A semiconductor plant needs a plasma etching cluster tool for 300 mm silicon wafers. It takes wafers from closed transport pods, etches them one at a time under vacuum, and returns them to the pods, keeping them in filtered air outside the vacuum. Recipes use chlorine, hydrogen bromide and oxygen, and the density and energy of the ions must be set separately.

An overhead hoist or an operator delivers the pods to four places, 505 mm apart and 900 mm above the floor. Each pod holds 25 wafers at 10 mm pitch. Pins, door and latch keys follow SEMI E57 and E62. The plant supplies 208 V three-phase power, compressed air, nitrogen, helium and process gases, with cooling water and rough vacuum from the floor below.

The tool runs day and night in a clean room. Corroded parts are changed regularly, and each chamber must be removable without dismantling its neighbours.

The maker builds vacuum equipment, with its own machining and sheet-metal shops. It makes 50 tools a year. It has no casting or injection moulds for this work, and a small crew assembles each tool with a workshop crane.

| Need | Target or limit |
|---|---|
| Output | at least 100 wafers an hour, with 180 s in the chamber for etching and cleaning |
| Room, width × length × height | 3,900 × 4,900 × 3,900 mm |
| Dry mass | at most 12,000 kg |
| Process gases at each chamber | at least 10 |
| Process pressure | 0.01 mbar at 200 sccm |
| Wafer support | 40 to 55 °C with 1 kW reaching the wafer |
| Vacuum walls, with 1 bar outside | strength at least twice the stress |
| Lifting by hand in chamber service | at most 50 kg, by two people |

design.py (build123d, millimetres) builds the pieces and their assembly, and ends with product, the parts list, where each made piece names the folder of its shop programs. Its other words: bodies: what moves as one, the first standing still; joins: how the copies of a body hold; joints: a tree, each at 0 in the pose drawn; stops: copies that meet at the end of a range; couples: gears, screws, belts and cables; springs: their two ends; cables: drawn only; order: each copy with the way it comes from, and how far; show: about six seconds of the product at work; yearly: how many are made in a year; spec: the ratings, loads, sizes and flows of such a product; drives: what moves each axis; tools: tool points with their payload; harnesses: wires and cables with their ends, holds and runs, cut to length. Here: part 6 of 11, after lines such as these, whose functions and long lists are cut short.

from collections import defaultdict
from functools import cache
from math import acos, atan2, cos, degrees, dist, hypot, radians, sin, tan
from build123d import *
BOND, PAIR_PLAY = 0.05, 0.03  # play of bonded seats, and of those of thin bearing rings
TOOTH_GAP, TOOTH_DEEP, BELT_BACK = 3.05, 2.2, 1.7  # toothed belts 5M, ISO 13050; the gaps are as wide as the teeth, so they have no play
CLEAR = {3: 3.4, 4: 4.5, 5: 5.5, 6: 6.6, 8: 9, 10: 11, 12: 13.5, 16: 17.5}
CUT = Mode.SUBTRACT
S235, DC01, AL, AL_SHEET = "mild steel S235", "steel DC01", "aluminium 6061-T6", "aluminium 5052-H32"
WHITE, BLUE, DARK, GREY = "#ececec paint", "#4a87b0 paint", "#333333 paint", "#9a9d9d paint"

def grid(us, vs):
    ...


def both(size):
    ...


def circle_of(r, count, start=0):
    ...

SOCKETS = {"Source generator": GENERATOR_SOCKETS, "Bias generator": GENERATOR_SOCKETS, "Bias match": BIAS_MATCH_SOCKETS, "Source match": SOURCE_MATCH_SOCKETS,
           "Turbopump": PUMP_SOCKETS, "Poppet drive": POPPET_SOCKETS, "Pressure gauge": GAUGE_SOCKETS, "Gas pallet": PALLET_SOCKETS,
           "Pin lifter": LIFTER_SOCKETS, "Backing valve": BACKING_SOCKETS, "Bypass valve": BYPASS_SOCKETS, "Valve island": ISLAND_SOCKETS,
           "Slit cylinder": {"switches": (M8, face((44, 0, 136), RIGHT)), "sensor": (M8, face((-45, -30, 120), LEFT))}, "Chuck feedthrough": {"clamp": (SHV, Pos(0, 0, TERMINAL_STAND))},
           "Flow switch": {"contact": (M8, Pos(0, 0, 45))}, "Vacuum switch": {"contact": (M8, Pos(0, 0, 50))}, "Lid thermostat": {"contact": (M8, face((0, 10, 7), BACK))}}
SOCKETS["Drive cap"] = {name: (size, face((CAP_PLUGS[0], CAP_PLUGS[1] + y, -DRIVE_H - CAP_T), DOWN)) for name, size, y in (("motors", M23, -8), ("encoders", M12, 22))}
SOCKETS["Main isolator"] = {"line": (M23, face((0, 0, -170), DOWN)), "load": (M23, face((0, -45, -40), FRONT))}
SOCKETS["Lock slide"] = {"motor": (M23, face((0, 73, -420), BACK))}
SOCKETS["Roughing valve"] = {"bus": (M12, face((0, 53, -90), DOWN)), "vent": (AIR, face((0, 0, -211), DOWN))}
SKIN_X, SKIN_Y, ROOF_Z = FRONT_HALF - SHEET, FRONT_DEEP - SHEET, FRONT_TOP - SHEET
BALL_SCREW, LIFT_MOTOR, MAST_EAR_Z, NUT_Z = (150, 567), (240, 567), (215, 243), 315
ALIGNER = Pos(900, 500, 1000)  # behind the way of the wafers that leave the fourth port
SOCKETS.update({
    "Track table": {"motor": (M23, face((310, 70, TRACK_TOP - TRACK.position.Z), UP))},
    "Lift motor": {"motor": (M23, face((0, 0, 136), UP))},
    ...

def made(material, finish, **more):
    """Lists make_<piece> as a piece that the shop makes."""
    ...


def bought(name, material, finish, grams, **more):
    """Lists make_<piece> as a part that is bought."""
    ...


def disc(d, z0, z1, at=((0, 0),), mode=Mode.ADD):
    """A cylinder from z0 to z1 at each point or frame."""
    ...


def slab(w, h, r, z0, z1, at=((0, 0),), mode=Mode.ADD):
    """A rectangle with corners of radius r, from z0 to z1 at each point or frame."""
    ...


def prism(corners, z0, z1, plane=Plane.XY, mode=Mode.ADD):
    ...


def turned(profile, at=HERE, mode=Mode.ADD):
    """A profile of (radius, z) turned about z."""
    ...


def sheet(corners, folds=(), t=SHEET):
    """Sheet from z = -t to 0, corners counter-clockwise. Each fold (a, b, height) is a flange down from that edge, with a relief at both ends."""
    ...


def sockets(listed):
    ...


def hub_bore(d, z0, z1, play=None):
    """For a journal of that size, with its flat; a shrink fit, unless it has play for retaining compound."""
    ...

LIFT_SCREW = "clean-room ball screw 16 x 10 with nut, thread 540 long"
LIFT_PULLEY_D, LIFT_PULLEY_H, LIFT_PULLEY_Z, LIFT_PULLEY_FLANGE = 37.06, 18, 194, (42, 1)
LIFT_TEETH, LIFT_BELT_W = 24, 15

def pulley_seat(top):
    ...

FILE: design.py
@bought(LIFT_SCREW, "steel", "stainless", 241)
def make_ball_nut():
    with BuildPart() as p:
        turned([(8.03, -47), (14, -47), (14, 0), (24, 0), (24, 10), (8.03, 10)])
        disc(CLEAR[5], 0, 10, grid(both(19), [0]), CUT)
    return p.part


LIFT_SERVO = "long-shaft servo motor 60 flange, 48 V, 0.4 kW, 1.27 N m, 3000 rpm, with brake"


@bought(LIFT_SERVO, "aluminium and steel", "black paint", 1357)
def make_lift_motor():
    with BuildPart() as p:
        slab(60, 60, 4, 0, 7.5)
        slab(60, 60, 29.5, 7.5, 136)
        disc(50, -3, 0)
        sockets(SOCKETS["Lift motor"])
        disc(12.1, -3, 60, mode=CUT)
        disc(CLEAR[5], 0, 7.5, circle_of(35, 4, 45), CUT)
    return p.part


@bought(LIFT_SERVO, "steel", "stainless", 95)
def make_lift_motor_shaft():
    with BuildPart() as p:
        pulley_seat(59.9)
    return p.part


@bought("toothed pulley 5M, 24 teeth, two flanges, D-bore 12", "aluminium", "aluminium", 45)
def make_lift_pulley():
    with BuildPart() as p:
        with BuildSketch():
            Circle(LIFT_PULLEY_D / 2)
            with PolarLocations(LIFT_PULLEY_D / 2, LIFT_TEETH):
                SlotOverall(2 * TOOTH_DEEP, TOOTH_GAP, mode=CUT)
        extrude(amount=LIFT_PULLEY_H)
        flange, t = LIFT_PULLEY_FLANGE
        disc(flange, 0, t, [(0, 0, z) for z in (0, LIFT_PULLEY_H - t)])
        hub_bore(12, 0, LIFT_PULLEY_H, BOND)  # the flat drives, and retaining compound keeps it on
    return p.part


@bought("toothed belt 5M, 15 wide, 300 long, polyurethane", "rubber", "black rubber", 18)
def make_lift_belt():
    span = LIFT_MOTOR[0] - BALL_SCREW[0]
    with BuildPart() as p:
        with BuildSketch(Plane.XY.offset((LIFT_PULLEY_H - LIFT_BELT_W) / 2)), Locations((span / 2, 0)):  # its back, without the teeth
            SlotCenterToCenter(span, LIFT_PULLEY_D + 2 * BELT_BACK)
            SlotCenterToCenter(span, LIFT_PULLEY_D, mode=CUT)
        extrude(amount=LIFT_BELT_W)
    return p.part


ALIGNER_FEET = grid([60], both(80))
ALIGNER_UNIT = "wafer aligner with direct-drive servo motor, vacuum chuck and edge sensor, 24 V, CAN"
ALIGNER_SHELF_W, ALIGNER_SHELF_NOSE, ALIGNER_SHELF_FOLD, ALIGNER_SHELF_T = 200, 70, 70, 3


@made(S235, WHITE)
def make_aligner_bracket():
    reach, half = SKIN_X - ALIGNER.position.X, ALIGNER_SHELF_W / 2
    corners = [(-ALIGNER_SHELF_NOSE, -half), (reach, -half), (reach, half), (-ALIGNER_SHELF_NOSE, half)]
    with BuildPart() as p:
        sheet(corners, [(*corners[k:k + 2], ALIGNER_SHELF_FOLD) for k in range(3)], ALIGNER_SHELF_T)
        disc(5, -ALIGNER_SHELF_T, 0, ALIGNER_FEET, CUT)
    return p.part


@bought(ALIGNER_UNIT, "aluminium", "aluminium", 4200)
def make_aligner():
    with BuildPart() as p:
        slab(250, 180, 6, 0, 4, [(65, 0)])
        slab(250, 130, 6, 4, 75, [(65, 0)])
        prism([(160, 75), (190, 75), (190, 150), (130, 150), (130, 128), (160, 128)], *both(20), Plane.XZ)
        sockets(SOCKETS["Aligner"])
        disc(20.1, 30, 75, mode=CUT)
        disc(CLEAR[5], 0, 4, ALIGNER_FEET, CUT)
    return p.part


@bought(ALIGNER_UNIT, "PEEK", "#b0a088 plastic", 90)
def make_aligner_chuck():
    with BuildPart() as p:
        turned([(0, 30.1), (10, 30.1), (10, 94), (25, 94), (25, 100), (0, 100)])
    return p.part


# ---- Assembly

PLACES, BODIES = defaultdict(list), defaultdict(list, frame=[])
JOINS, JOINTS, STOPS, COUPLES, SPRINGS, DRIVES, TOOLS, MATES, HARNESSES, FLOWS = ([] for _ in range(10))
SCREW_STANDARD = {"Cap": "ISO4762", "Button": "ISO7380"}


def rounded(vector):
    return [round(v, 4) + 0 for v in vector]
